We build teaching and research robots to order for university control groups, one customer at a time.
Several have asked for a wheel-legged balancing robot: two wheels on legs, a body above, for courses and experiments.

1. We expect to sell about five a year, singly. Nothing may depend on expensive tooling.
2. It balances, drives and steers on its two wheels, at 1.3 m/s or more, and climbs building ramps of 1 in 12.
3. It raises and lowers its body by at least 180 mm. Meanwhile the wheels may shift by no more than 20 mm fore and aft under the body, so that students can leave this out of their first control models.
4. Each side moves by itself, so that the body stays level with one wheel 80 mm higher than the other.
5. It can stand up from any leg position at switch-on, without a calibration run.
6. It runs for one hour on a charge at an average of 60 W. Our chargers are set up for 22.2 V packs.
7. Crouched, it fits our transport box: 500 long, 400 wide and 450 mm high inside. It weighs no more than 7.5 kg.
8. It is carried by one hand. The handle takes a snatched lift of 180 N.
9. It will fall over, forward and backward, from any height at which it can stand, onto hard floors. Nothing may break or dent.
10. A red stop button cuts the drives. They stay off until the operator starts them again by gamepad.
11. It carries our standard Linux computer: 90 x 90 mm, on a 14 mm heat sink with four M3 threads at 70 x 50 mm; 5 V, 6 W.
12. It works in dry rooms at 10 to 30 °C.
13. Customers do their own repairs. A failed wheel drive is swapped with hexagon keys in half an hour.
14. Parts and outside work should stay under 6,000 euros a robot.

**Design reasoning**

## What it lifts, pushes and survives

1. **Loads.** I budget 5.6 kg. A first sum of the parts gives about 6.4 kg, so I check the legs with that: 31 N on each. A 1 in 12 ramp asks for 6.4 x 9.81 / 12 = 5.2 N at the floor. The heaviest load is a fall, not driving.

## Rising straight up on one motor a leg

2. **A four-bar leg.** A plain swing arm also needs only one motor. But for 180 mm of lift a 250 mm arm puts the hip some 240 mm from the wheel, and a body balanced over that wheel, with 62 mm of case round the hip, would be about 600 mm long. The box is 500. A second motor at each knee would work, but adds two motors, two drivers and their leads to the cost. So thigh, shank, guide link and body form a loop that the hip alone drives.

3. **Its sizes.** The thigh is 204 mm, the shank 202, its lever beyond the knee 54 and the guide link 209. The link's pivot lies 65 mm behind and 75 above the hip. From -25 to +17 degrees of hip the wheel travels 208 mm and shifts 12 mm fore and aft. Rubber pads stop the hip there; the linkage itself would collide only 4.5 degrees or more beyond.

## Sixteen to one in a case 54 mm deep

4. **Torque needed.** At full crouch the body rises 0.39 m per radian of hip, so a leg needs 31 x 0.39 = 12 N m. A torsion spring at the knee gives back about 5, which leaves 7.

5. **Two belts.** A flat 8108 outrunner gives 0.08 N m/A, or 0.72 N m at 9 A. Through 16:1 at 90% that is 10 N m lasting, and 18 at 16 A. One stage would need 256 teeth against 16: 244 mm across at 3 mm pitch. Two spur pairs lose too: at the 100 mm from countershaft to hip, a 4:1 wheel is about 160 mm across and stands out of the case, which is 124 across there. HTD belts on 30/120 and 16/64 teeth fit. At 18 N m the second belt pulls 18 / 0.05093 = 353 N of its 447 N limit.

6. **A slip clutch.** In a landing the rotor's inertia, multiplied by the reducer, would overload the belts. The 120-tooth pulley is therefore gripped between two linings, set to 5.3 N m. The second belt then sees 5.3 / 0.01273 = 416 N, and the hip 21 N m, or 22 with the belt's friction. The 416 N are only 7% under the belt's limit, and friction scatters: the slip torque has to be measured over many slips before release, and the belt widened if it strays further.

7. **Hub and bearings.** An aluminium hub runs in a 40 x 52 x 7 bearing in each wall and carries a thigh cheek on each end. Three 4 mm dowels take the torque from the pulley: 22 / 3 / 0.027 = 272 N each, or 6 MPa on 11 mm of nylon.

8. **Knowing the angle.** The knee spring would defeat homing at low current, and the clutch may slip. So an absolute sensor on the battery tray faces a magnet in each inner cheek.

## Wheels without gears

9. The same motor drives each 152 mm wheel directly. The ramp needs 5.2 x 0.076 / 2 = 0.2 N m a wheel, against 0.7 rated. At 1,150 deg/s the speed is 20.1 x 0.076 = 1.5 m/s. The motor's own bearings carry the wheel. One motor type for all four places keeps cost and spares down.

## Printed walls that keep bearings in line

10. **Nylon, with metal where it counts.** Moulds for shells, walls and legs can't pay back over five robots, so these are powder-printed PA12. Each hip motor stands on a 4 mm aluminium plate let into the inner wall; it centres and cools the motor. Four turned sleeves a side pin the outer plate and the inner wall in line, two of them through the motor plate. The frame bolts' heads bear on them, as nylon creeps under a screw.

## Falling on its face

11. Cast foam bumpers sit on the shells' noses. Behind them a 20 x 3 mm aluminium tube crosses the robot, and each nose backs onto a ribbed horn of the inner wall. From mid-height I estimate 1.9 kN a side and 128 MPa in the tube. From full height a 2 mm wall would reach about 255 MPa, near its yield; with 3 mm it is 255 x (20⁴ - 16⁴) / (20⁴ - 14⁴) = 198 MPa. Knee pads take a backward fall first. The shanks' upper ends come down next, still bare: at mid-height they stand about 25 mm outside the line from knee pad to rear pad. The shells' upper rear corners follow and would dent if bare, so each has a 6 mm foam pad, at the cost of another pair of moulds.

## Computer, battery and stop between the cases

12. Two 20 x 1 mm tubes join the cases. They carry the spine, which is the handle, and the front one holds the computer's bracket. At 180 N the spine sees about 10 MPa. The 22.2 V, 3 Ah pack is strapped into a tray between the walls.

13. The stop button faces backward under the rear tube. Its face lies inside the shells' outline, so a fall misses it. It opens two transistor banks in series, and a latch keeps them off.

14. **Leads.** Supply and CAN leads to each wheel leave the bay by a port in the inner wall and loop freely to the guide link. They are tied there, pass behind its eye, and run down inside the shank under a snap-in strip.

## Making

- Shells, walls, legs, rims, bracket, tray and spine: PA12 powder printing, painted. Hollows need ways out for the powder, and bearing seats are bored afterwards.
- Large pulleys: PA12, printed with the teeth upright.
- Hubs, shafts, sleeves, bushes and idlers: turned. Pivot pins: stainless steel, ground.
- Motor plates and clutch discs: laser-cut aluminium.
- Cross tubes: sawn aluminium; the upper two get milled end flanges. Knee springs: coiled steel wire. Stop pads: cut from rubber strip.
- Bumpers, corner pads, rear pads and knee pads: microcellular polyurethane, cast in simple moulds, with lips of at least 3 mm so that these fill.
- Bearing caps and spring arbors: PETG, filament printed.
- Bought: motors, belts, bearings, tyres, battery, computer, switches, disc springs and fasteners.

## Assembly and service

1. Press bearings and sleeves into the prints, and set the inserts with heat.
2. Build each motor, plate and driver into one module on the bench.
3. Screw the hub to its pulley, ream both together and dowel them. They stay a pair.
4. Fit the hip module, cranks, hub with the second belt, countershaft with its clutch, and first belt to the inner wall.
5. Add guide link and shell, then close the outer plate over the sleeves. Glue on the corner and rear pads.
6. Build the lower leg, pin it to the link, and close the thigh's cheeks round case and shank.
7. Join both sides to the bay and the lower tube. Glue the bumpers on, lay the leads, strap in the battery, and teach the hip sensors their zero once.

To change a wheel drive, take off the strip, pull two plugs and undo five screws. The wheel then moves to the new motor with four screws and a central one. That one stays bare, as hexagon keys wouldn't free a glued cap.

## Check against the brief

1. Five a year: met; only the foam needs moulds, and they are simple.
2. Speed: met, 1.5 m/s. Ramp: met, 0.2 of 0.7 N m. Balancing and steering: to be tested.
3. Lift: met, 208 mm. Shift: met, 12 mm.
4. One wheel 80 mm up: met; each leg has its full 208 mm.
5. Standing up without calibration: to be tested.
6. One hour: missed. 66.6 Wh / 60 W is 1.1 h, with little left for an ageing pack. Drained by the usual 80%, even a new one lasts only 0.9 h, so a pack of at least 60 / 0.8 / 22.2 = 3.4 Ah has to be found that fits the tray. Chargers: met, the pack is 22.2 V.
7. Box: met, about 450 x 354 x 404 mm with the leads. Mass: about 6.4 kg, over my own budget but under 7.5; to be weighed.
8. Handle: strength met, about 10 MPa in the spine and 13 in a tube at 180 N, where printed PA12 bears about 45 and the tube's 6063-T6 yields at about 170. Carrying by a whole hand is missed, and still to be tested: the opening under the grip is about 22 mm long at the top and 62 below, which takes only two or three fingers, and the left hip's lead rises close beside it. The spine needs an opening for four fingers, clear of that lead; the main switch must make room, and the spine's stress be worked out again.
9. Falls: missed. From full height the lower tube stays at 198 MPa, against a yield of about 240 for 6061-T6, but noses and horns have to be worked out for the same fall. Backward, knee pads and rear pads meet the floor, but between them so do the shanks' bare upper ends and the wheel leads behind them, which can be dented and crushed. Each end needs a pad that stands out past the leads. Whether 6 mm of foam is enough at the rear corners is to be tested. There are no brakes, so a power cut always ends in a fall.
10. Stop and restart: met by the latch.
11. Computer: met; the bracket takes the 90 x 90 mm board on its 14 mm heat sink with four M3 screws at 70 x 50, and the converter's 5 V x 2 A = 10 W covers its 6 W.
12. Dry rooms: no seals are fitted; cooling at 30 °C is to be tested. The left ankle's window still leaves its driver bare, and must get the cap that the right one has.
13. Swap with hexagon keys: met on both sides; the drive's five screws, the wheel's four and its central one all take them. Half an hour: to be tested.
14. Cost: not costed; parts and outside work have to be priced against the 6,000 euros before release. Printing, belts instead of gearboxes, one motor type and a single lifting motor a leg serve it.

## To do next

1. Draw and work out the handle's opening under 8 and the pads for the shanks' upper ends under 9, and add the left ankle's cap under 12; the model that follows lacks all three. Work out the noses and horns under 9, find the larger pack under 6, measure the clutch's slip torque, and price the robot under 14. All of these hold up its release.
2. Test carrying, falls from full height both ways, and all else left open above, before the first delivery.

design.py (build123d, millimetres) builds the pieces and their assembly, and ends with product, the parts list, where each made piece names the folder of its shop programs. Its other words: bodies: what moves as one, the first standing still; joins: how the copies of a body hold; joints: a tree, each at 0 in the pose drawn; stops: copies that meet at the end of a range; loops: pins that close a linkage; couples: gears, screws, belts and cables; rolls: how it runs on the floor; springs: their two ends; cables: drawn only; order: each copy with the way it comes from, and how far; show: about six seconds of the product at work; along: threaded on before the wire is fixed; yearly: how many are made in a year; spec: the ratings, loads, sizes and flows of such a product; drives: what moves each axis; balances: it walks, flies, swims or balances; tolerances: datums, sizes and fits that matter, by piece. Part 1 of 4:

FILE: design.py
"""Wheel-legged balancing robot: two side cases with belt reducers, four-bar legs and direct-drive wheels.

Side pieces are drawn for the left side: X runs backward, Y up and Z outward from the robot's middle.
Places on the body are measured from the hip axis.
"""
import functools
import math

from build123d import *

ADD, CUT, KEEP = Mode.ADD, Mode.SUBTRACT, Mode.INTERSECT
BASE = (Align.CENTER, Align.CENTER, Align.MIN)
CENTRE = (0, 0)

# Leg linkage
THIGH_L, SHANK_L, LEVER_L, LINK_L = 204, 202, 54, 209
THIGH_ANGLE = -34
HIP_RANGE = (-25, 17)  # the lever would meet the web at -31.3, and the tyre the cheek at 21.5
PIVOT = (65, 75)
LEG_MID = 103

# Side case
MOTOR, COUNTER = (-5, 111), (-83, 55)
OUTLINE = [(0, 0, 62), (*PIVOT, 18), (49, 134, 32), (-16, 140, 26), (-86, 66, 70), (-106, 42, 53)]
STEP_1 = [(0, 0, 62), (*PIVOT, 18), (*MOTOR, 21), (*COUNTER, 21)]
STEP_2 = [(0, 0, 60), (*PIVOT, 16)]
WALL_IN, WALL_OUT = 76, 80
PLATE_IN, PLATE_OUT, STEP_1_OUT, STEP_2_OUT = 126, 130, 133, 136
WALL_BOSS = 2 * LEG_MID - STEP_2_OUT
BAND_SCREWS = [(74.5, 115), (32.5, 160), (-20, 158), (-42, 149.5), (-98.5, 129.5), (-136, 103)]
HEEL_SCREW = (-19, -47)
BAND_HOLE = 3.6  # the band's screws stand far apart in two prints, so their holes are ISO 273 coarse
PAD_SCREWS = [(-149, 61), (-140, 19)]
POST_SCREWS = [(-104.5, -10), (-65.5, -28)]
TRAY_BOLT, TRAY_SPIGOT = (29, 60), 10
# The spigot locates the tray; its pegs stand in slots that point at the spigot: width, and room each way along them
TRAY_PEGS, PEG_SLOT_W, PEG_FLOAT = [(-58, 39), (-12, 45)], 6.3, 0.6
CABLE_PORT, CABLE_PORT_D = (49, 40), 12.5  # passes an XT30 plug
# A cable tie holds each end of a leg's loop to a neck: bundle, neck, their distance, and the way to the neck
BUNDLE_R, NECK_R, TIE_REACH, TIE_W, TIE_T = 4.8, 2.5, 10, 2.5, 1
HIP_TIE, HIP_TIE_WAY, KNEE_TIE, KNEE_TIE_WAY, LINK_TIE = 91, -60, (183.4, 20.3, 118), 198, (186.5, 12.5)
POST_D = 9
# Four sleeves carry the frame's bolts through the case, and pin side plate, drive plate and inner wall in line
SLEEVE_BORE, SLEEVE_HOLE, SLEEVE_PLAY, SLEEVE_SEAT, SLEEVE_ENDS = 4.3, 6, 0.02, 124, (76.1, 128.2)
# The hip's motor, driver and cranks stand on an aluminium plate that is let into the inner wall
DRIVE_IN, DRIVE_OUT, DRIVE_EAR, DRIVE_R, DRIVE_TOP = 77, 81, 7, 31, (-12, 190, -46)
DRIVE_TABS, DRIVE_SLOTS, DRIVE_SLOT_W = [((-26, 69), (-18, 60)), ((-55, 91), (-72, 91))], [(40, 31, 56), (150, 33, 42), (218, 32, 48)], 9
WALL_VENTS, WALL_VENT_R, WALL_VENT_W = [(-76, -40), (-14, 2)], 48, 6
GUARD_R, GUARD_ARC, GUARD_T, GUARD_RUN = 54.5, (-75, 42), 1.6, [(50, 84), (75, 101)]

# Shell band: distance from the middle, growth of the top, upper front circle, chin circle
BAND_ROWS = [(126, 0.5, (-86, 66, 70.5), (-106, 42, 53.5)), (106, 3, (-87, 64, 72), (-110, 27, 53)),
             (86, 3, (-89, 61, 73), (-116, 12, 51)), (66, 2.5, (-89, 61, 73), (-125, 0, 44)),
             (46, 2.5, (-89, 61, 73), (-130, -7, 40)), (26, 2.5, (-89, 61, 73), (-131, -9, 39))]
BAND_WALL = 2
BAND_EDGE = [(63, 175), (64, 135), (69, 107), (76, 83), (82, 58), (83, 38), (79, 18), (70, 2), (59, -9)]
BAND_BELLY = [(-118, 20), (-118, 60), (-104, 78), (-52, 81), (-22, 73), (40, 73), (40, 20)]
BAND_ENDS = (24, 103)
NOSE_IN, NOSE_TOP = 28, -9
NOSE_HEEL, CHIN_WEB = -126, (81.5, 82.7)
# A fall on the bumpers, 1.9 kN a side from the middle of the stroke, goes by the lower tube and the bands' noses into a horn on each inner wall.
# The blow's way, the nose's back from the tube's axis, its play to the horn, and the screw that pins the tube
NOSE_WAY, NOSE_BACK, NOSE_PLAY, NOSE_SCREW = 30, 16.5, 0.2, 58
HORN_SEAT, HORN_T, HORN_IN, HORN_OUT, HORN_RIB = (12, -8), 5, 65, 81, 3.5
# Bumpers, corner pads, rear pads and knee pads are cast solid in microcellular polyurethane of 500 kg/m3, and glued on with this gap
PAD_GLUE = 0.1
# Their lips are 3 thick at least, so that the moulds fill
BUMPER_ROWS = [(16, [(-166, -21, 8), (-160, -28, 13), (-146, -40, 18), (-123, -49, 5)]), (36, [(-169, -14, 5), (-160, -27, 13), (-146, -39, 18), (-122, -49, 4.5)]),
               (60, [(-168, -15, 4), (-158, -27, 11), (-144, -37, 15), (-121, -46, 4.5)]), (84, [(-158, -20, 4), (-152, -25, 6), (-139, -34, 8), (-124, -40, 5)])]
PAD_ROWS = [(113, [(-150, 20, 14), (-138, 58, 6), (-157, 64, 7), (-146, 38, 22)]), (120, [(-141, 14, 19), (-134, 80, 9), (-153, 80, 9), (-130, 41, 38)]),
            (127, [(-138, 12, 19), (-134, 82, 9), (-152, 82, 9), (-123, 43, 43)]), (134, [(-135, 11, 16), (-134, 81, 7), (-149, 81, 7), (-122, 43, 41)])]
PAD_IN, PAD_OUT = 113.5, PAD_ROWS[-1][0]
# The rear pads follow the bands round their upper rear corners: the box that bounds them, and their thickness
REAR_PAD, REAR_PAD_T = (50, 120, 108, 200, 72, 124), 6

# Cross tubes: place and slant of the flange
TUBE_D, TUBE_WALL = 20, 1
TUBES = [((-70.5, 131), 19), ((60, 144), -44)]
LOW_TUBE = (-148, -30)
LOW_TUBE_WALL, MITRE = 3, 45
FLANGE_T, FLANGE_BOLTS, FLANGE_R, FLANGE_EAR, SPIGOT_L, FLANGE_BORE = 6, 16, 12, 5, 10, 14
SPIGOT_D = TUBE_D - 2 * TUBE_WALL - 0.2
CROSS_PIN_D, CROSS_PIN_AT = 3, 5  # clocks a flange in its tube
TUBE_L = 2 * (WALL_IN - FLANGE_T)

# Outrunner of the 8108 class, 105 rpm/V
MOTOR_D, MOTOR_L, STATOR_BASE_D, STATOR_PCD, ROTOR_PCD, SHAFT_D, SHAFT_NOSE = 90, 25, 40, 30, 40, 8, 3
DRIVER_D, DRIVER_PCD, DRIVER_GAP, BOARD_T = 56, 47, 8, 1.6
LEAD_SLOT, LEAD_SLOT_SIZE, PHASE_PITCH, DRIVER_SUPPLY, DRIVER_BUS = (-25, 0), (16, 6), 4.5, (14, 4), (21, -7.6)
HOLDER_D, HOLDER_L, HOLDER_STEM, MAGNET_D, MAGNET_L, MAGNET_SINK = 8, 4, 4, 6, 3, 1.5
GAP_PAD, GAP_PAD_AT = (11, 26, 5.5), (-16, 0)  # leads the bridge's heat into the motor's plate

# Belt reducer, 4 x 4 = 16:1. HTD 3M and 5M: pitch, pitch line over the tips, groove radius, groove depth, backing, tip radius
HTD3, HTD5 = (3, 0.38, 1.0, 1.2, 1.2, 0.3), (5, 0.57, 1.6, 2.1, 1.7, 0.5)
PINION_Z, LARGE_Z, SMALL_Z, OUTPUT_Z = 30, 120, 16, 64
BELT_1, BELT_2, BELT_PLAY, BELT_FLANGE_H, BELT_FLANGE_T = (113, 122), (83, 108), 0.4, 1.7, 1.4
PINION_FLANGE_D, PINION_FLANGE_T, PINION_BOSS_D, PINION_TEETH, NECK_D = 48, 3, 29, (7.5, 17.5), 11.98
# The pinion's stub floats in its bearing: the neck ends short of it, and the end screw stands clear of it
PINION_STUB, PINION_L = [z - WALL_OUT - MOTOR_L for z in (PLATE_IN - 1, STEP_1_OUT + 0.5)]
COUNTER_TEETH, COMPOUND_WEB = (82, 109.5), 2.4
# A slip clutch grips the compound pulley's web between two linings and two discs, which the countershaft's stubbed teeth drive
SPLINE_D, SPLINE_PLAY, CLUTCH_D, CLUTCH_T, LINING_BORE, LINING_T = 22.5, 0.1, 40, 2, 26, 1
# Its disc spring (DIN 2093 B 25: bore, outside, thickness, height as set), shim (DIN 988) and nut (DIN 981 KM 1)
DISC_SPRING, SHIM, CLUTCH_NUT, NUT_THREAD, NUT_PITCH, NUT_THREAD_END = (12.2, 25, 0.9, 1.25), (12.1, 18, 0.5), (22, 4), 12, 1, 124.2
# Each belt's idler rides on a crank, which is turned and locked from the bay: 437.6 to 440.6 and 421.7 to 428.4 of belt.
# The large idler clears rotor and output pulley by 4 at any setting; it stands inward of its belt's middle, and passes 1.5 under the clutch
CRANK_POSTS, CRANK_THROWS, CRANK_SETTINGS, CRANK_DS = [(-56, 119), (-48, 58)], (5.5, 3), (10, 160), (21.6, 16.6)
CRANK_FOOT, CRANK_FOOT_D, CRANK_SHANK_D, CRANK_WEB = 3, 12, 10, (24.5, 27)
STUD_D, STUD_HOLE, STUD_L, STUD_FLATS = 6, 6.1, 17.5, 4
IDLER_DS, IDLER_LS, IDLER_SINKS, IDLER_SINK_D, IDLER_INSETS = (19, 32), (11, 26), (0, 2.5), 24, (0, 0.5)
HUB_D, HUB_BORE, HUB_COLLAR_D, HUB_FLANGE_D, HUB_FLANGE, HUB_PCD, HUB_FLANGE_PCD = 40, 24, 43.5, 63, (32, 35), 32, 54
HUB_L, HUB_RECESS_D, HUB_RECESS, HUB_TAP = STEP_2_OUT - WALL_BOSS, 40, (11.5, 54.5), 7.6
# Three dowels take the hip's torque from pulley to hub, and three from the hub to each cheek: size, and depth in the hub
DOWEL_D, DOWEL_L, DOWEL_SET = 4, 14, 6
# Hip stops: the lug's width, a pad's span from the axis and outward, its thickness, and the heel of its buttress
LUG_W, STOP_SPAN, STOP_AT, STOP_T, STOP_HEEL = 16, (34, 50), (111, 125), 6, [(37, 36), (20, 27)]
CAP_LUG, CAP_WAY, CAP_H = 21, 138, 10
# An absolute sensor faces a magnet in each inner cheek: its board's way from the hip axis, ends and width, its screws, its socket, and its gap to the cheek
SENSOR_WAY, SENSOR_ENDS, SENSOR_W, SENSOR_HOLES, SENSOR_SOCKET, SENSOR_GAP = 150, (-7, 37), 19, [(32, -5), (32, 5)], (16, 0), 2.6
SENSOR_ARM, MAGNET_SKIN = 6, 0.8

# Ball bearings (bore, outside, width), their seats and pins
B608, B688, B698, B6808 = (8, 22, 7), (8, 16, 5), (8, 19, 6), (40, 52, 7)
NYLON_PRESS, METAL_PRESS = 0.08, 0.01
PIN_D, PIN_THREAD, PIN_BORE, PIN_TAP, SPACER_D = 7.98, 5, 4.2, 11.5, 10.4
COUNTER_IN, COUNTER_BOSS_D = 71, 30
BUSH_D, BUSH_PRESS, BUSH_COLLAR_D, BUSH_COLLAR_T = 10, 0.05, 14, 2
# The screws of thighs and ankles clamp metal only, through collared sleeves that are pressed into the prints: bore, hole and collar
SCREW_SLEEVES, SLEEVE_COLLAR_T, COLLAR_PLAY = {"Thigh sleeve": (4.3, 6, 7.6), "Ankle sleeve": (3.2, 5, 6.4)}, 1, 0.4

# Thigh
CHEEK_GAP = 2
CHEEK_IN = STEP_2_OUT + CHEEK_GAP
CHEEK = [(0, 0, 24), (36, 0, 39), (THIGH_L, 0, 13), (23, 6, 36)]
CHEEK_T, CHEEK_BOSS_T, KNEE_BOSS_R, KNEE_BOSS_T, KNEE_SEAT = 10, 17.5, 16, 13.5, 7
CHEEK_SKIN, CHEEK_VENTS, THIGH_SEAT = 1.6, [(98, 0), (111, 5)], CHEEK_BOSS_T - 4
WEB_SCREWS = [(97, 15), (124, 11), (151, 7)]
WEB = [(95, -4, 6), (151, 7, 6), (138, 16, 6), (96, 17, 8)]

# Shank: X runs from the wheel axis to the knee
ANKLE_R, ANKLE_IN, ANKLE_OUT, ANKLE_WALL, ANKLE_PCD, WINDOW_D = 39, 121, 142, 3, 66, 40
# The screws' seat, and two dowels that locate the motor's plate: size, length and angles
ANKLE_SEAT, ANKLE_DOWEL, ANKLE_DOWEL_L, ANKLE_DOWEL_WAYS = ANKLE_IN + 4, 3, 8, (72, -72)
ANKLE_DOWEL_HOLES = (ANKLE_DOWEL, ANKLE_DOWEL + 0.2)  # in the shank: the first dowel fits, and the second only clocks the plate
# Snap arms: depth of the lip that they catch, barb, thickness and width. The ankle cap's arms end 1 short of the driver's tallest parts, so it goes in at any angle
STRIP_HOOK, CAP_HOOK = (8, 0.55, 0.9, 7), (5.4, 0.45, 0.8, 5)
HEAD_R, HEAD_W, EAR_R, EAR_T, NOSE_L, SPRING_ROOM_R = 30, 60, 15, 8, 4, 22
HEAD_IN, HEAD_OUT = LEG_MID - HEAD_W / 2, LEG_MID + HEAD_W / 2
NECK_W, SLOPE, SHANK_WALL = 46, (22, 180), 2
SCOOP, SCOOP_ROWS = [(58, 125, 7), (157, 107, 22)], [(-0.5, 0.3), (1.8, -2), (3, -5.5)]
STRIP_ENDS, STRIP_W, STRIP_T = (38, 174), (27, 40), 1.6
STRIP_LEDGE, STRIP_HOOKS, HOOK_PLAY, PRY_W = 2.5, (45, 135), 0.2, 6
KNEE_PAD_R, KNEE_PAD_W, KNEE_PAD_ENDS, KNEE_PAD_WAY = 40, 58, [(43, -32), (33, -110)], -70
MOUNT_T, MOUNT_BORE = 3, 12
LINK_W, LINK_EYE_R, LINK_BELLY, LINK_BACK = 35, 12, (-10, -5), (10, 13, 4)
LINK_SINK, LINK_BOSS_W = 3.5, 46
SPRING_WIRE, SPRING_R, SPRING_TURNS, SPRING_PITCH, SPRING_LEGS, SPRING_PRELOAD = 3, 16, 6, 3.4, (36, 74), 24
ARBOR_D, SPRING_MID = 25, LEG_MID - 4

# Wheel
WHEEL_R, TYRE_W, TREAD_COUNT = 76, 31, 24
RIM_R, RIM_LIP_R, RIM_OPEN_R, RIM_FACE_T, RIM_PANELS, PANEL_R = 55, 58, 49, 4, 8, (26, 51)
RIM_RIBS, RIM_RIB_D = 12, 3
WHEEL_HUB_D, WHEEL_HUB_T, WHEEL_HUB_PILOT = 18, 3, 13.8
WHEEL_MOTOR = ANKLE_OUT + MOUNT_T
RIM_SEAT = WHEEL_MOTOR + MOTOR_L

# Middle bay
BRACKET_FACE, BRACKET_T, BRACKET_W, BRACKET_LOW, BRACKET_RING = -72, 3, 108, -15, (45, 61)
COMPUTER_W, COMPUTER_TOP, COMPUTER_SINK, COMPUTER_HOLES = 90, 86, 14, (70, 50)
CARRIER_W, CARRIER_H, CARRIER_MID, CARRIER_HOLES, HEADER_H = 108, 74, 22, (100, 64), 11
COMPUTER_FACE = BRACKET_FACE - COMPUTER_SINK - BOARD_T
CARRIER_BACK = COMPUTER_FACE - HEADER_H
COMPUTER_MID = COMPUTER_TOP - COMPUTER_W / 2
# The computer's 2 x 20 header at 2.54, and the same place on the carrier, whose socket takes it
HEADER, HEADER_SIZE = (-41, -18.5), (5, 51)
HEADER_AT = (HEADER[0], HEADER[1] + COMPUTER_MID - CARRIER_MID)
TEENSY_AT, TEENSY = (-1, 0), (17.8, 35.6)
SOCKETS = [(35, -11 + 8.5 * k) for k in range(4)]
BATTERY, BATTERY_AT, TRAY_FLOOR, TRAY_T, TRAY_LIP, TRAY_SCREWS = (44, 42, 130), -19, 34, 3, 6, 25
# A soft pack varies and swells, so the strap holds it, and its well and way out are larger: width, height over the lip, and length
BAY, LIP_L = (49, 49, 134), 96
STRAP_W, STRAP_T = 20, 1.5
SHELF = TRAY_FLOOR + TRAY_LIP + BAY[1]
POWER_W, POWER_L, POWER_HOLES, POWER_AT = 88, 70, (80, 62), (-31, SHELF + 9)
BATTERY_INLET, HIP_OUTLET, WHEEL_OUTLET, LOGIC_OUTLET, SWITCH_INLET = (0, 18.6), (23, 20), (33, 8), (-14, 9), (-28.5, 30)
STOP_INLET, ARM_INLET = (-39, -4), (-39, -17)
SPINE_W, SWITCH = 20, (-30, 146)
# The stop button faces backward, under the rear tube; its mushroom stands inside the side cases' outline, so that a backward fall misses it
BUTTON, BUTTON_D, POD_D, POD_L, POD_T = (62, 113), 16, 30, 16, 3
SPINE = [(-68, 118), (-63, 139), (-56, 141), (-42, 158), (-17, 168), (35, 168), (66, 156), (72, 130), (54, 131), (30, 153), (-4, 153), (-16, 131)]
INSERT_M3, INSERT_M4 = 4, 5


def polar(r, angle, at=CENTRE):
    return at[0] + r * math.cos(math.radians(angle)), at[1] + r * math.sin(math.radians(angle))


def heading(a, b):
    return math.degrees(math.atan2(b[1] - a[1], b[0] - a[0]))


def circle_of(pcd, count, start=0, at=CENTRE):
    return [polar(pcd / 2, start + 360 * k / count, at) for k in range(count)]


def corners(width, height, at=CENTRE):
    return [(at[0] + i * width / 2, at[1] + j * height / 2) for i in (-1, 1) for j in (-1, 1)]


def leg(hip):
    """Knee, link pin and the shank's angle with the hip turned by so many degrees."""
    knee = polar(THIGH_L, THIGH_ANGLE + hip)
    span = math.dist(knee, PIVOT)
    angle = heading(knee, PIVOT) - math.degrees(math.acos((LEVER_L ** 2 + span ** 2 - LINK_L ** 2) / (2 * LEVER_L * span)))
    return knee, polar(LEVER_L, angle, knee), angle


def nose(along, across):
    """A place from the lower tube's axis, along and across the way of a blow."""
    return polar(across, NOSE_WAY + 90, polar(along, NOSE_WAY, LOW_TUBE))


def tip_r(belt, teeth):
    return teeth * belt[0] / math.tau - belt[1]


KNEE, LINK_PIN, SHANK_ANGLE = leg(0)
AXLE = polar(-SHANK_L, SHANK_ANGLE, KNEE)
KNEE_BEND = 180 + THIGH_ANGLE - SHANK_ANGLE
SPRING_WOUND = KNEE_BEND - (180 + THIGH_ANGLE + HIP_RANGE[0] - leg(HIP_RANGE[0])[2]) + SPRING_PRELOAD
SPRING_L = SPRING_PITCH * (SPRING_TURNS + KNEE_BEND / 360)
TUBE_BOLTS = [polar(way * FLANGE_BOLTS, slant, at) for at, slant in TUBES for way in (1, -1)]
STOPS = [(THIGH_ANGLE + end, way) for end, way in zip(HIP_RANGE, (-1, 1))]
IDLERS = [polar(*crank) for crank in zip(CRANK_THROWS, CRANK_SETTINGS, CRANK_POSTS)]
IDLER_SEATS = [(sum(belt) - length) / 2 + sink - inset for belt, length, sink, inset in zip((BELT_1, BELT_2), IDLER_LS, IDLER_SINKS, IDLER_INSETS)]
CRANK_TOPS = [seat + length - 2 * sink + 0.2 - DRIVE_OUT for seat, length, sink in zip(IDLER_SEATS, IDLER_LS, IDLER_SINKS)]
DRIVE_SLEEVES, DRIVE_SCREWS = TUBE_BOLTS[::3], [screw for screw, _ in DRIVE_TABS]
DRIVE = [(*DRIVE_SLEEVES[0], DRIVE_EAR), (*CRANK_POSTS[0], 8), (*CRANK_POSTS[1], 10), (*MOTOR, DRIVE_R), (*DRIVE_SLEEVES[1], DRIVE_EAR), DRIVE_TOP]
CAP_SCREW, TIE_POST = polar(CAP_LUG, CAP_WAY, COUNTER), polar(TIE_REACH, HIP_TIE_WAY, CABLE_PORT)
ANKLE_SCREWS, ANKLE_DOWELS = circle_of(ANKLE_PCD, 5, 36), [polar(ANKLE_PCD / 2, way) for way in ANKLE_DOWEL_WAYS]
SLEEVE_L = {"Thigh sleeve": THIGH_SEAT + CHEEK_GAP, "Ankle sleeve": ANKLE_OUT - ANKLE_SEAT}
SENSOR_FACE = 2 * LEG_MID - CHEEK_IN - CHEEK_BOSS_T - SENSOR_GAP
SENSOR_SCREWS = [polar(y, SENSOR_WAY + 90, polar(x, SENSOR_WAY)) for x, y in SENSOR_HOLES]
# The clutch's stack, from the teeth's shoulder outward
WEB_IN = COUNTER_TEETH[1] + CLUTCH_T + LINING_T
WEB_OUT = WEB_IN + COMPOUND_WEB
CLUTCH_OUT = WEB_OUT + LINING_T + CLUTCH_T
SPLINE_END, NUT_SEAT = CLUTCH_OUT - 0.4, CLUTCH_OUT + DISC_SPRING[3] + SHIM[2]
STATOR_HOLES, ROTOR_HOLES, DRIVER_HOLES = circle_of(STATOR_PCD, 4), circle_of(ROTOR_PCD, 4, 45), circle_of(DRIVER_PCD, 4, 45)
PHASE_PADS = [(LEAD_SLOT[0], way * PHASE_PITCH) for way in (1, 0, -1)]
THIGH_SCREWS, FLANGE_SCREWS = circle_of(HUB_PCD, 6, 30), circle_of(HUB_FLANGE_PCD, 6, 30)
THIGH_DOWELS, FLANGE_DOWELS = circle_of(HUB_PCD, 3), circle_of(HUB_FLANGE_PCD, 3)
KNEE_OUT = CHEEK_IN + KNEE_SEAT + B698[2]
FORK_W = HEAD_W - 2 * EAR_T - 2 * NOSE_L
# A pin's end screws clamp metal only: inner rings, bushes (length in the print, and outside it) and the link's spacer
BUSH_L = {"Knee spacer": (HEAD_W / 2, CHEEK_IN + KNEE_SEAT - HEAD_OUT), "Link bush": (EAR_T - LINK_SINK, NOSE_L), "Pivot bush": (LINK_BOSS_W / 2, (HUB_L - LINK_BOSS_W) / 2 - B608[2])}
LINK_SPACER_L, PIN_SHORT = FORK_W - 2 * B688[2], 0.8
PIN_L = {"Pivot pin": HUB_L - PIN_SHORT, "Knee pin": 2 * (KNEE_OUT - LEG_MID) - PIN_SHORT, "Link pin": HEAD_W - 2 * LINK_SINK - PIN_SHORT}
COUNTER_ENDS, COUNTER_NECKS = (COUNTER_IN + PIN_SHORT / 2, STEP_1_OUT - PIN_SHORT / 2), (COUNTER_IN + B608[2], STEP_1_OUT - B608[2])


# Sketches and features that many pieces share

def cord(circles, grow=0.0):
    """For each circle (x, y, r) that a cord passes, anticlockwise: start, middle and end of its arc, and its radius; a negative r presses it in from outside."""
    ring = [((x, y), r + grow) for x, y, r in circles]
    normals = [heading(a, b) - math.degrees(math.acos((p - q) / math.dist(a, b))) for (a, p), (b, q) in zip(ring, ring[1:] + ring[:1])]
    return [[polar(r, before + part * ((after - before) % 360 - 360 * (r < 0)), at) for part in (0, 0.5, 1)] + [r] for (at, r), before, after in zip(ring, normals[-1:] + normals, normals)]


def wrap(circles, z=0.0, grow=0.0):
    """The outline that a cord takes round circles."""
    arcs = cord(circles, grow)
    with BuildSketch(Plane.XY.offset(z)) as outline:
        with BuildLine():
            for arc, following in zip(arcs, arcs[1:] + arcs[:1]):
                ThreePointArc(*arc[:3])
                Line(arc[2], following[0])
        make_face()
    return outline.sketch


def rods(places, d, z0, z1, mode=ADD, plane=Plane.XY):
    """Round bosses, or holes, from z0 to z1."""
    with Locations(plane.offset(min(z0, z1))), Locations(*places):
        Cylinder(d / 2, abs(z1 - z0), align=BASE, mode=mode)


def cones(places, d0, d1, z0, z1, mode=CUT, plane=Plane.XY):
    (z0, d0), (z1, d1) = sorted([(z0, d0), (z1, d1)])
    with Locations(plane.offset(z0)), Locations(*places):
        Cone(d0 / 2, d1 / 2, z1 - z0, align=BASE, mode=mode)


def block(x0, x1, y0, y1, z0, z1, mode=ADD):
    with Locations(((x0 + x1) / 2, (y0 + y1) / 2, (z0 + z1) / 2)):
        Box(abs(x1 - x0), abs(y1 - y0), abs(z1 - z0), mode=mode)


def countersunk(places, thread, face, back, plane=Plane.XY, hole=None):
    """Clearance holes with the seat for an ISO 10642 head."""
    hole, head = hole or {3: 3.4, 4: 4.5}[thread], 2.24 * thread
    rods(places, hole, face, back, CUT, plane)
    cones(places, head, hole, face, face + math.copysign((head - hole) / 2, back - face), CUT, plane)


def lead_in(places, d, face, back, size=0.5):
    cones(places, d + 2 * size, d, face, face + math.copysign(size, back - face))


def bearing_seat(place, bearing, face, back):
    """A seat with a lead-in, and a shoulder that only the outer ring touches."""
    way = math.copysign(1, back - face)
    rods([place], bearing[1] - 3.5, face, back, CUT)
    rods([place], bearing[1] - NYLON_PRESS, face, face + way * bearing[2], CUT)
    lead_in([place], bearing[1] - NYLON_PRESS, face, back)


def turned(points):
    """Half a section (radius, height), to revolve about Z."""
    with BuildSketch(Plane.XZ) as half:
        Polygon(*points, align=None)
    return half.sketch


def groove(belt, teeth):
    """The HTD groove on the X axis, anticlockwise: it leaves the rim by a tip radius, has a round floor, and flares out again."""
    tip, (_, _, r, depth, _, tip_round) = tip_r(belt, teeth), belt
    centre, reach = (tip - depth + r, 0), tip - tip_round
    half = math.degrees(math.acos((centre[0] ** 2 + reach ** 2 - (r + tip_round) ** 2) / (2 * centre[0] * reach)))
    rim, waist = polar(tip, half), polar(r, heading(centre, polar(reach, half)), centre)
    return [(rim[0], -rim[1]), (waist[0], -waist[1]), (tip - depth, 0), waist, rim]


def toothed(belt, teeth, z):
    """The section of an HTD pulley."""
    points, pitch = groove(belt, teeth), 360 / teeth
    half = heading(CENTRE, points[-1])
    with BuildLine() as tooth:
        RadiusArc(*points[:2], -belt[5])
        ThreePointArc(*points[1:4])
        RadiusArc(*points[3:], -belt[5])
        CenterArc(CENTRE, tip_r(belt, teeth), half, pitch - 2 * half)
    with BuildSketch(Plane.XY.offset(z)) as section:
        make_face([edge.rotate(Axis.Z, k * pitch) for k in range(teeth) for edge in tooth.edges()])
    return section.sketch


def dowel_holes(places, face, depth, d=DOWEL_D):
    """Blind reamed holes; depth runs along Z from the face, and the drill goes further."""
    way = math.copysign(1, depth)
    rods(places, d, face, face + depth + way * 0.5, CUT)
    rods(places, d - 0.2, face, face + depth + way, CUT)
    cones(places, d - 0.2, 0, face + depth + way, face + depth + way * (1 + 0.18 * d))
    lead_in(places, d, face, face + depth, 0.3)


def sleeve_holes(name, places, seat, way, sink):
    """Reamed holes for screw sleeves, which run from the screws' seat along Z; the heads are sunk."""
    _, hole, collar = SCREW_SLEEVES[name]
    rods(places, hole, seat, seat + way * SLEEVE_L[name], CUT)
    rods(places, collar + COLLAR_PLAY, seat - way * sink, seat + way * SLEEVE_COLLAR_T, CUT)


def mirrored(piece):
    with BuildPart() as part:
        add(piece)
        mirror(about=Plane.XY, mode=Mode.REPLACE)
    return part.part


def ahead(x):
    """A plane that faces backward at x; on it, places are (outward, down)."""
    return Plane((x, 0, 0), x_dir=(0, 0, 1), z_dir=(1, 0, 0))


# Side cases

NOSE = Plane((*LOW_TUBE, 0), x_dir=(0, 0, 1), z_dir=(*polar(1, NOSE_WAY), 0))
LOW_TUBE_PLACE = Pos(*LOW_TUBE) * Rot(0, 0, NOSE_WAY)


def mitred_bar(d):
    """The lower tube's outside: its back, at +X, runs on to the horns, and its front keeps inside the bands' chins"""
    with BuildPart() as bar:
        Cylinder(d / 2, TUBE_L + 2 * TUBE_D)
        for way in (-1, 1):
            x, z = polar(1, 90 + MITRE)
            split(bisect_by=Plane((0, 0, way * TUBE_L / 2), z_dir=(x, 0, way * z)), keep=Keep.BOTTOM)
    return bar.part


@functools.cache
def band_body(grow=0.0, past=0.0):
    """The band's solid, grown or shrunk all round and drawn out at both ends."""
    ends = {BAND_ROWS[0][0]: past, BAND_ROWS[-1][0]: -past}
    sections = [wrap([(x, y, r + top) for x, y, r in OUTLINE[:4]] + [front, chin], z + ends.get(z, 0), grow) for z, top, front, chin in BAND_ROWS]
    with BuildPart() as body:
        loft(sections)
    return body.part


def wall_outline(z=0.0, grow=0.0):
    x, y, r = BAND_ROWS[2][2]
    return wrap(OUTLINE[:4] + [(x, y, r - 2.4), OUTLINE[5]], z, grow - 0.6)


def toward_edge(place):
    """The angle of the shortest way from a place to the side case's outline."""
    return min(range(0, 360, 5), key=lambda angle: max(r + (Vector(x, y) - Vector(place)).dot(Vector(polar(1, angle))) for x, y, r in OUTLINE))


@functools.cache
def make_shell_band_left():
    screws = BAND_SCREWS + PAD_SCREWS + [HEEL_SCREW]
    with BuildPart() as inside:
        # The nose is solid round the tube, and its flat back faces the inner wall's horn
        block(-180, NOSE_HEEL, -60, NOSE_TOP, NOSE_IN, CHIN_WEB[1])
        with Locations(NOSE.offset(NOSE_BACK)):
            Box(2 * STEP_2_OUT, 80, 30, align=BASE, mode=CUT)
        # A web closes the chin toward the inner wall
        block(-180, -50, -70, 45, *CHIN_WEB)
        extrude(wall_outline(WALL_IN, 0.6), 10, mode=CUT)
        for screw in screws:
            extrude(wrap([(*screw, 4), (*polar(22, toward_edge(screw), screw), 12 if screw == HEEL_SCREW else 4)], PLATE_IN - 9), 9)
        add(band_body(-BAND_WALL / 2, 0.5), mode=KEEP)
    with BuildPart() as band:
        add(band_body())
        add(band_body(-BAND_WALL, 1), mode=CUT)
        with BuildSketch(ahead(-200)):
            with BuildLine():
                edge = [(z, -y) for z, y in BAND_EDGE]
                Spline(*edge)
                Polyline(edge[-1], (NOSE_IN, -NOSE_TOP), (NOSE_IN, 90), (0, 90), (0, edge[0][1]), edge[0])
            make_face()
        extrude(amount=300, mode=CUT)
        with BuildSketch(Plane.XZ):
            Polygon(*BAND_BELLY, align=None)
        extrude(amount=90, mode=CUT)
        block(BAND_ENDS[0], 120, -90, BAND_ENDS[1], 0, STEP_2_OUT, CUT)
        add(inside.part)
        rods(screws, INSERT_M3, PLATE_IN - 7.5, PLATE_IN, CUT)
        # The socket's slanted floor clocks the tube
        add(LOW_TUBE_PLACE * mitred_bar(TUBE_D + 0.3), mode=CUT)
        lead_in([LOW_TUBE], TUBE_D + 0.3, NOSE_IN, WALL_IN)
        rods([(NOSE_SCREW, 0)], INSERT_M3, 0, NOSE_BACK, CUT, NOSE)
    return band.part


def make_shell_band_right():
    return mirrored(make_shell_band_left())


def stop_section(points, angle, way, z):
    """An outline given along and across the thigh as it stands at one end of its range."""
    with BuildSketch(Plane.XY.offset(z)) as section:
        Polygon(*[polar(way * y, angle + 90, polar(x, angle)) for x, y in points[::way]], align=None)
    return section.sketch


@functools.cache
def make_side_plate_left():
    with BuildPart() as plate:
        extrude(wrap(OUTLINE, PLATE_IN), PLATE_OUT - 1 - PLATE_IN)
        loft([wrap(OUTLINE, PLATE_OUT - 1), wrap(OUTLINE, PLATE_OUT, -1)], ruled=True)
        loft([wrap(STEP_1, PLATE_OUT, -1), wrap(STEP_1, STEP_1_OUT, -3)], ruled=True)
        loft([wrap(STEP_2, STEP_1_OUT, -1), wrap(STEP_2, STEP_2_OUT, -2.5)], ruled=True)
        # The steps are hollow behind, and the plate is pocketed between ribs
        extrude(wrap(STEP_1, PLATE_IN, -7), STEP_1_OUT - PLATE_IN - 2.5, mode=CUT)
        extrude(wrap(STEP_2, PLATE_IN, -6), STEP_1_OUT - PLATE_IN, mode=CUT)
        with BuildSketch(Plane.XY.offset(PLATE_IN)):
            add(wrap(OUTLINE, 0, -5))
            add(wrap(STEP_1, 0, -1), mode=CUT)
            with Locations(*BAND_SCREWS, *PAD_SCREWS, *POST_SCREWS, *TUBE_BOLTS):
                Circle(7.5, mode=CUT)
            for a, b in ((MOTOR, TUBE_BOLTS[0]), (MOTOR, TUBE_BOLTS[3]), (COUNTER, TUBE_BOLTS[1]), (COUNTER, PAD_SCREWS[0]), (COUNTER, POST_SCREWS[0])):
                add(wrap([(*a, 1.5), (*b, 1.5)]), mode=CUT)
        extrude(amount=2, mode=CUT)
        rods([CENTRE], 62, PLATE_IN, STEP_1_OUT)
        rods([PIVOT], 29, PLATE_IN, STEP_1_OUT)
        rods([MOTOR, COUNTER], 30, PLATE_IN - 1.5, PLATE_OUT + 1)
        rods(TUBE_BOLTS, POST_D + 3, SLEEVE_SEAT, PLATE_IN)
        rods([TRAY_BOLT, HEEL_SCREW], 13, PLATE_IN, STEP_1_OUT)
        # The buttresses of the hip's stops spread into solid roots, which ribs tie to the hub's boss and the step's rim
        for angle, way in STOPS:
            face = [(r, LUG_W / 2 + STOP_T) for r in STOP_SPAN]
            tip = [(x + (heel_x - x) / 2, y + (heel_y - y) / 2) for (x, y), (heel_x, heel_y) in zip(face[::-1], STOP_HEEL)]
            loft([stop_section(face + back, angle, way, z) for back, z in ((tip, STOP_AT[0]), (STOP_HEEL, PLATE_IN))], ruled=True)
            with BuildSketch(Plane.XY.offset(PLATE_IN)):
                add(stop_section([(28, 2), (56, 2), (56, 18), (40, 42), (14, 25)], angle, way, 0))
                add(wrap([(*polar(r, angle + way * 58), 2) for r in (28, 80)]))
                add(wrap(STEP_2, 0, -5), mode=KEEP)
            extrude(amount=STEP_1_OUT - PLATE_IN)
        bearing_seat(CENTRE, B6808, STEP_2_OUT, PLATE_IN)
        bearing_seat(PIVOT, B608, STEP_2_OUT, PLATE_IN)
        for place in (MOTOR, COUNTER):
            bearing_seat(place, B608, STEP_1_OUT, PLATE_IN - 2)
        countersunk(BAND_SCREWS + PAD_SCREWS, 3, PLATE_OUT, PLATE_IN, hole=BAND_HOLE)
        countersunk([HEEL_SCREW], 3, STEP_2_OUT, PLATE_IN, hole=BAND_HOLE)
        countersunk(TUBE_BOLTS + POST_SCREWS, 4, PLATE_OUT, PLATE_IN)
        rods(TUBE_BOLTS, SLEEVE_HOLE, SLEEVE_SEAT, PLATE_OUT, CUT)
        lead_in(TUBE_BOLTS, SLEEVE_HOLE, SLEEVE_SEAT, PLATE_OUT, 0.4)
        countersunk([TRAY_BOLT], 4, STEP_2_OUT, PLATE_IN)
    return plate.part


def make_side_plate_right():
    return mirrored(make_side_plate_left())


def about_motor(places):
    return [(MOTOR[0] + x, MOTOR[1] + y) for x, y in places]


@functools.cache
def make_inner_wall_left():
    run = [polar(GUARD_R, GUARD_ARC[1]), *GUARD_RUN]
    upper, lower = [nose(NOSE_BACK + NOSE_PLAY + HORN_T / 2, across) for across in HORN_SEAT]
    with BuildPart() as wall:
        extrude(wall_outline(WALL_IN), WALL_OUT - WALL_IN)
        # Shallow pockets between the load paths
        with BuildSketch(Plane.XY.offset(WALL_OUT)):
            add(wall_outline(0, -5))
            for a, b in ((CENTRE, COUNTER), (CENTRE, MOTOR), (CENTRE, PIVOT), (PIVOT, MOTOR), (PIVOT, TUBES[1][0]), (COUNTER, POST_SCREWS[0]), (COUNTER, BAND_SCREWS[-1]),
                         (TUBE_BOLTS[1], COUNTER), (CRANK_POSTS[1], COUNTER), (CRANK_POSTS[1], TRAY_PEGS[0]), (upper, COUNTER), (POST_SCREWS[0], CENTRE)):
                add(wrap([(*a, 5), (*b, 5)]), mode=CUT)
            add(wrap(DRIVE, 0, 5), mode=CUT)
            for places, r in (([CENTRE], 34), ([COUNTER, PIVOT] + [at for at, _ in TUBES], 19), (TUBE_BOLTS + POST_SCREWS + TRAY_PEGS + [TRAY_BOLT, CAP_SCREW], 9), ([CABLE_PORT, TRAY_PEGS[0]], 15)):
                with Locations(*places):
                    Circle(r, mode=CUT)
        extrude(amount=-2.2, mode=CUT)
        # The horn that takes a fall from the band's nose, and its ribs to the countershaft's boss, a post and the hip's boss
        extrude(wrap([(*upper, HORN_T / 2), (*lower, HORN_T / 2), (*POST_SCREWS[0], 9), (*polar(22, heading(upper, COUNTER), upper), 5)], WALL_IN), WALL_OUT - WALL_IN)
        extrude(wrap([(*upper, HORN_T / 2), (*lower, HORN_T / 2)], WALL_BOSS), HORN_OUT - 1 - WALL_BOSS)
        loft([wrap([(*upper, HORN_T / 2), (*lower, HORN_T / 2)], z, grow) for z, grow in ((HORN_OUT - 1, 0), (HORN_OUT, -0.7))], ruled=True)
        for a, b in ((upper, polar(COUNTER_BOSS_D / 2 + 5, heading(COUNTER, upper), COUNTER)), (lower, POST_SCREWS[0]), (POST_SCREWS[0], polar(30, heading(CENTRE, POST_SCREWS[0])))):
            extrude(wrap([(*a, HORN_RIB / 2), (*b, HORN_RIB / 2)], HORN_IN), WALL_OUT - HORN_IN)
        rods(POST_SCREWS[:1], POST_D, HORN_IN, WALL_IN)
        # The guard keeps fingers and cables out of the belts
        with BuildSketch(Plane.XY.offset(WALL_IN)):
            SlotArc(Edge.make_circle(GUARD_R, Plane.XY, *GUARD_ARC), GUARD_T)
            for a, b in zip(run, run[1:]):
                add(wrap([(*a, GUARD_T / 2 + 0.05), (*b, GUARD_T / 2)]))
        extrude(amount=PLATE_IN - 0.5 - WALL_IN)
        rods([CENTRE], 60, WALL_BOSS, WALL_IN)
        rods([PIVOT], 30, WALL_BOSS, WALL_IN)
        rods([COUNTER], COUNTER_BOSS_D, COUNTER_IN, WALL_IN)
        rods(POST_SCREWS + [TRAY_BOLT], POST_D, WALL_OUT, PLATE_IN)
        rods(TUBE_BOLTS[1:3], POST_D + 3, WALL_OUT, DRIVE_OUT)
        rods([TRAY_BOLT], 14, WALL_OUT, WALL_IN + TRAY_SPIGOT + 3)
        rods([TIE_POST], 2 * NECK_R, WALL_OUT, HIP_TIE + TIE_W + 1)
        for z0, z1 in ((WALL_OUT, HIP_TIE - 0.5), (HIP_TIE + TIE_W + 0.5, HIP_TIE + TIE_W + 2.5)):
            rods([TIE_POST], 2 * NECK_R + 2, z0, z1)
        # The drive plate lies in a window, on its two ears and two tabs; vents pass the air that the rotor stirs
        extrude(wrap(DRIVE, DRIVE_IN, 0.4), DRIVE_OUT - DRIVE_IN, mode=CUT)
        with BuildSketch(Plane.XY.offset(WALL_IN)):
            add(wrap(DRIVE, 0, 0.4))
            for at, _ in TUBES:
                with Locations(at):
                    Circle(FLANGE_BOLTS + FLANGE_EAR + 3, mode=CUT)
            with Locations(MOTOR):
                for arc in WALL_VENTS:
                    SlotArc(Edge.make_circle(WALL_VENT_R, Plane.XY, *arc), WALL_VENT_W)
        extrude(amount=WALL_OUT - WALL_IN, mode=CUT)
        for screw, root in DRIVE_TABS:
            extrude(wrap([(*screw, 4.5), (*root, 7)], DRIVE_IN), -4)
        rods(DRIVE_SCREWS, 3.6, WALL_BOSS, DRIVE_IN, CUT)
        # A low rim takes each tube's flange
        for at, slant in TUBES:
            extrude(wrap(flange_outline(at, slant), WALL_IN, 1.7), -2)
            loft([wrap(flange_outline(at, slant), z, grow) for z, grow in ((WALL_IN, 0.2), (WALL_IN - 2, 0.7))], ruled=True, mode=CUT)
        rods(CRANK_POSTS, 2 * STUD_D + 5, WALL_BOSS, DRIVE_IN, CUT)
        bearing_seat(CENTRE, B6808, WALL_BOSS, WALL_OUT)
        bearing_seat(PIVOT, B608, WALL_BOSS, WALL_OUT)
        bearing_seat(COUNTER, B608, COUNTER_IN, WALL_OUT)
        rods(TUBE_BOLTS, SLEEVE_HOLE, WALL_IN, DRIVE_OUT, CUT)
        rods([TRAY_BOLT], 4.5, WALL_IN, PLATE_IN, CUT)
        rods(POST_SCREWS, INSERT_M4, PLATE_IN - 10, PLATE_IN, CUT)
        rods([CAP_SCREW], INSERT_M3, WALL_IN, WALL_OUT, CUT)
        for peg in TRAY_PEGS:
            slot = [(*polar(way * PEG_FLOAT, heading(peg, TRAY_BOLT), peg), PEG_SLOT_W / 2) for way in (-1, 1)]
            extrude(wrap(slot, WALL_IN), WALL_OUT - WALL_IN, mode=CUT)
            loft([wrap(slot, WALL_IN, 0.5), wrap(slot, WALL_IN + 0.5)], ruled=True, mode=CUT)
        rods([TRAY_BOLT], 10.4, WALL_IN, WALL_IN + TRAY_SPIGOT, CUT)
        rods([CABLE_PORT], CABLE_PORT_D, WALL_IN, WALL_OUT, CUT)
        for places, d in (([TRAY_BOLT], 10.4), ([CABLE_PORT], CABLE_PORT_D)):
            lead_in(places, d, WALL_IN, WALL_OUT)
        lead_in([CABLE_PORT], CABLE_PORT_D, WALL_OUT, WALL_IN, 0.2)
        lead_in(TUBE_BOLTS[1:3], SLEEVE_HOLE, DRIVE_OUT, WALL_IN, 0.4)
    return wall.part


def make_inner_wall_right():
    return mirrored(make_inner_wall_left())


def from_motor(places):
    return [(x - MOTOR[0], y - MOTOR[1], *r) for x, y, *r in places]


@functools.cache
def make_drive_plate_left():
    """Centres and cools the hip's motor, and gives the cranks a metal seat"""
    top = DRIVE_OUT - DRIVE_IN
    with BuildPart() as plate:
        with BuildSketch():
            add(wrap(from_motor(DRIVE)))
            Circle(MOUNT_BORE / 2, mode=CUT)
            with Locations(LEAD_SLOT):
                SlotOverall(*LEAD_SLOT_SIZE, rotation=90, mode=CUT)
            for angle, *ends in DRIVE_SLOTS:
                add(wrap([(*polar(r, angle), DRIVE_SLOT_W / 2) for r in ends]), mode=CUT)
        extrude(amount=top)
        rods([CENTRE], STATOR_BASE_D + 0.05, MOUNT_T, top, CUT)
        lead_in([CENTRE], STATOR_BASE_D + 0.05, top, 0, 0.3)
        rods(from_motor(DRIVE_SLEEVES), SLEEVE_HOLE, 0, top, CUT)
        rods(from_motor(CRANK_POSTS), STUD_HOLE, 0, top, CUT)
        rods(from_motor(DRIVE_SCREWS) + DRIVER_HOLES, 3, 0, top, CUT)
        countersunk(STATOR_HOLES, 4, 0, top)
    return plate.part


def make_drive_plate_right():
    return mirrored(make_drive_plate_left())

def make_case_sleeve():
    """Its outer end is countersunk, so that the bolt's head bears on metal"""
    (low, high), bore, spigot, r = SLEEVE_ENDS, SLEEVE_BORE / 2, (SLEEVE_HOLE - SLEEVE_PLAY) / 2, POST_D / 2
    mouth = 1.12 * 4 - (PLATE_OUT - high)
    with BuildPart() as sleeve:
        revolve(turned([(bore, low), (spigot - 0.4, low), (spigot, low + 0.4), (spigot, DRIVE_OUT), (r, DRIVE_OUT), (r, SLEEVE_SEAT), (spigot, SLEEVE_SEAT), (spigot, high),
                        (mouth, high), (bore, high - mouth + bore)]), Axis.Z)
    return sleeve.part


def plate_rim():
    """The room that the side plate's chamfered edge takes in a corner pad."""
    with BuildPart() as rim:
        loft([wrap(OUTLINE, z, grow) for z, grow in ((PLATE_IN - 1, 0.3), (PLATE_OUT - 1, 0.3), (PLATE_OUT, -0.7))], ruled=True)
    return rim.part


@functools.cache
def make_corner_pad_left():
    with BuildPart() as pad:
        loft([wrap(circles, z) for z, circles in PAD_ROWS])
        add(band_body(PAD_GLUE, 0.01), mode=CUT)
        add(plate_rim(), mode=CUT)
        block(-200, 0, -50, 150, 0, PAD_IN, CUT)
        # The side plate's screws are reached through it
        cones(PAD_SCREWS, 7, 7.2, PLATE_OUT, PAD_OUT)
    return pad.part


def make_corner_pad_right():
    return mirrored(make_corner_pad_left())


@functools.cache
def make_rear_pad_left():
    """Keeps the band's upper rear corner off the floor in a backward fall; its ends are square, so that the mould fills"""
    with BuildPart() as pad:
        add(band_body(REAR_PAD_T))
        block(*REAR_PAD, KEEP)
        add(band_body(PAD_GLUE, 0.01), mode=CUT)
    return pad.part


def make_rear_pad_right():
    return mirrored(make_rear_pad_left())


@functools.cache
def make_bumper_left():
    with BuildPart() as bumper:
        loft([wrap(circles, z) for z, circles in BUMPER_ROWS])
        with BuildPart(mode=CUT):
            add(band_body(PAD_GLUE, 0.01))
            block(-200, 120, -90, 200, 0, NOSE_IN - PAD_GLUE, CUT)
        # Open to the rear, so that it goes on over the tube
        extrude(wrap([(*LOW_TUBE, TUBE_D / 2 + PAD_GLUE), (*nose(60, 0), TUBE_D / 2 + 3)]), NOSE_IN, mode=CUT)
        add(LOW_TUBE_PLACE * mitred_bar(TUBE_D + 2 * PAD_GLUE), mode=CUT)
    return bumper.part


def make_bumper_right():
    return mirrored(make_bumper_left())


# Legs

@functools.cache
def make_thigh_cheek_a():
    knee, outline = (THIGH_L, 0), CHEEK
    with BuildPart() as boss:
        loft([wrap(outline, CHEEK_T - 3), wrap(outline, CHEEK_BOSS_T, -3)], ruled=True)
        with BuildSketch(Plane.XZ):
            Polygon((22, CHEEK_BOSS_T), (125, CHEEK_T), (230, CHEEK_T), (230, 25), (22, 25), align=None)
        extrude(amount=50, both=True, mode=CUT)
        loft([wrap([(68, 0, 29), (200, 0, 60)], CHEEK_T), wrap([(68, 0, 37), (200, 0, 68)], CHEEK_BOSS_T)], ruled=True, mode=CUT)
    with BuildPart() as cheek:
        extrude(wrap(outline), CHEEK_T - 3)
        add(boss.part)
        rods([knee], 2 * KNEE_BOSS_R, 0, KNEE_BOSS_T - 1)
        cones([knee], 2 * KNEE_BOSS_R, 2 * KNEE_BOSS_R - 2, KNEE_BOSS_T - 1, KNEE_BOSS_T, ADD)
        # Hollow, with ribs; the powder leaves by two holes that the web covers
        with BuildSketch(Plane.XY.offset(CHEEK_SKIN)) as hollow:
            add(wrap(outline, 0, -2.5))
            with Locations(CENTRE):
                Circle(22.5, mode=CUT)
            with Locations(knee):
                Circle(KNEE_BOSS_R - 1, mode=CUT)
            with Locations(*WEB_SCREWS):
                Circle(6, mode=CUT)
            with Locations((52, 14), (52, -14), (115, -8)):
                SlotOverall(46, CHEEK_SKIN, mode=CUT)
        extrude(amount=CHEEK_T - 2 * CHEEK_SKIN, mode=CUT)
        with BuildSketch(Plane.XY.offset(CHEEK_SKIN)):
            add(hollow.sketch_local)
            add(wrap(outline[:2], 0, -4), mode=KEEP)
            with Locations((68, 0)):
                Circle(35, mode=CUT)
            with Locations((78, 0)):
                Rectangle(64, 100, mode=CUT)
        extrude(amount=THIGH_SEAT - CHEEK_SKIN, mode=CUT)
        rods(CHEEK_VENTS, 7, 0, CHEEK_SKIN, CUT)
        # The collar clamps the bearing's inner ring, the spigot centres in the hub
        rods([CENTRE], HUB_COLLAR_D - 0.5, -CHEEK_GAP, 0)
        cones([CENTRE], HUB_BORE - 0.3, HUB_BORE - 1.5, -CHEEK_GAP - 2.4, -CHEEK_GAP - 3, ADD)
        rods([CENTRE], HUB_BORE - 0.3, -CHEEK_GAP - 2.4, -CHEEK_GAP)
        rods([CENTRE], HUB_BORE - 6, -CHEEK_GAP - 3, CHEEK_BOSS_T - MAGNET_SKIN - MAGNET_L, CUT)
        # The inner cheeks carry the hip sensors' magnets in this pocket
        rods([CENTRE], MAGNET_D + 0.2, 0, CHEEK_BOSS_T - MAGNET_SKIN, CUT)
        sleeve_holes("Thigh sleeve", THIGH_SCREWS, THIGH_SEAT, -1, CHEEK_BOSS_T - THIGH_SEAT)
        dowel_holes(THIGH_DOWELS, -CHEEK_GAP, DOWEL_L - DOWEL_SET + 0.5)
        rods(WEB_SCREWS, 4.5, 0, CHEEK_T, CUT)
        rods(WEB_SCREWS, 7.6, CHEEK_T - 4, CHEEK_BOSS_T, CUT)
        bearing_seat(knee, B698, KNEE_SEAT + B698[2], 0)
        rods([knee], B698[1] + 1, KNEE_SEAT + B698[2], KNEE_BOSS_T, CUT)
    return cheek.part


def make_thigh_cheek_b():
    return mirrored(make_thigh_cheek_a())


def make_thigh_web():
    half, spring_leg = CHEEK_IN - LEG_MID, LEG_MID - SPRING_MID + SPRING_L / 2
    with BuildPart() as web:
        extrude(wrap(WEB), half, both=True)
        with BuildSketch():
            add(wrap(WEB, 0, -CHEEK_SKIN))
            with Locations(*WEB_SCREWS):
                Circle(5, mode=CUT)
            with Locations(*WEB_SCREWS[:2]):
                Rectangle(CHEEK_SKIN, 60, mode=CUT)
        extrude(amount=half, both=True, mode=CUT)
        with BuildSketch():
            add(wrap(WEB, 0, -CHEEK_SKIN / 2))
            with Locations((145, SPRING_R + 4)):
                Rectangle(44, 19, mode=KEEP)
        extrude(amount=spring_leg + 4, both=True)
        for way in (-1, 1):
            rods(WEB_SCREWS, INSERT_M4, way * half, way * (half - 10), CUT)
        # Pockets for the leg of a left or a right spring
        rods([(way * spring_leg, -SPRING_R) for way in (-1, 1)], SPRING_WIRE + 0.4, THIGH_L - SPRING_LEGS[1] - 2, THIGH_L, CUT, ahead(0))
    return web.part


def make_guide_link():
    half = LINK_W / 2
    with BuildPart() as link:
        with BuildSketch():
            with BuildLine():
                back = list(zip((0, LINK_L / 2, LINK_L), LINK_BACK))
                ThreePointArc(*back)
                Polyline(back[0], (0, LINK_BELLY[0]), (LINK_L, LINK_BELLY[1]), back[2])
            make_face()
        extrude(amount=half, both=True)
        chamfer(link.edges().group_by(Axis.Z)[0] + link.edges().group_by(Axis.Z)[-1], 1.5)
        rods([CENTRE, (LINK_L, 0)], 2 * LINK_EYE_R, -half, half)
        with BuildSketch(Plane.XY.offset(-half + 2.1)):  # open to the rear
            for x0, x1 in ((8, 58), (60.5, 103), (105.5, 148), (150.5, 180), (182.5, 193)):
                low = [2 + LINK_BELLY[0] + (LINK_BELLY[1] - LINK_BELLY[0]) * x / LINK_L for x in (x0, x1)]
                Polygon((x0, low[0]), (x1, low[1]), (x1, 15), (x0, 15), align=None)
        extrude(amount=LINK_W - 4.2, mode=CUT)
        # The cable tie goes round a bar in the last pocket
        rods([(0, TIE_REACH - LINK_TIE[1])], 2 * NECK_R, 181, 194, ADD, ahead(0))
        for way in (-1, 1):
            cones([CENTRE], 17, 15, way * half, way * LINK_BOSS_W / 2, ADD)
            rods([(LINK_L, 0)], B688[1] - NYLON_PRESS, way * half, way * LINK_SPACER_L / 2, CUT)
            lead_in([(LINK_L, 0)], B688[1] - NYLON_PRESS, way * half, 0)
            lead_in([CENTRE], BUSH_D, way * LINK_BOSS_W / 2, 0, 0.4)
        rods([(LINK_L, 0)], B688[1] - 3, -half, half, CUT)
        rods([CENTRE], BUSH_D, -LINK_BOSS_W / 2, LINK_BOSS_W / 2, CUT)
    return link.part


def shank_face():
    """The shank's slanted inner face: X runs up it from the foot of the slope, Z points into the shank."""
    slant = math.atan2(ANKLE_IN - HEAD_IN, SLOPE[1] - SLOPE[0])
    return Plane((SLOPE[0], 0, ANKLE_IN), x_dir=(math.cos(slant), 0, -math.sin(slant)), z_dir=(math.sin(slant), 0, math.cos(slant)))


def strip_outline(plane, grow=0.0):
    low, high = [(x - SLOPE[0]) / shank_face().x_dir.X for x in STRIP_ENDS]
    r, w = STRIP_W[0] / 2 + grow, STRIP_W[1] / 2 + grow
    with BuildSketch(plane) as outline:
        add(wrap([(low + STRIP_W[0] / 2, 0, r), (high + grow - 2, 2 - w, 2), (high + grow - 2, w - 2, 2)]))
    return outline.sketch


def hook_rows(start, hook):
    """A snap arm's outer side, as (depth, reach past the opening's edge): stem, a 45 degree back under the lip, barb and lead-in."""
    back, barb = hook[0] + 0.05, hook[1]
    return [(start, -HOOK_PLAY), (back - HOOK_PLAY, -HOOK_PLAY), (back + barb, barb), (back + barb + 0.3, barb), (back + barb + 1.7, -0.3)]


def scoop(wall=0.0):
    """Sections of the dish in the shank's front face, or of the wall behind it."""
    rise = (HEAD_R - NECK_W / 2 + 1) / SHANK_L
    front = Plane((0, NECK_W / 2 - 1, 0), x_dir=(1, rise, 0), z_dir=(rise, -1, 0))
    return [front * wrap(SCOOP, depth + wall, grow + wall / 2) for depth, grow in SCOOP_ROWS]


def shank_side(wall):
    """The shank as seen from the front, less a wall."""
    with BuildSketch(Plane.XZ) as outline:
        Polygon((-50, ANKLE_IN + wall), (SLOPE[0] + wall, ANKLE_IN + wall), (SLOPE[1] + wall, HEAD_IN + wall), (280, HEAD_IN + wall),
                (280, HEAD_OUT - wall), (SLOPE[1], HEAD_OUT - wall), (ANKLE_R + 2, ANKLE_OUT - wall), (-50, ANKLE_OUT - wall), align=None)
        fillet([v for v in outline.vertices() if 0 < v.X < SHANK_L and v.Y < ANKLE_IN + 5], 25)
    return outline.sketch
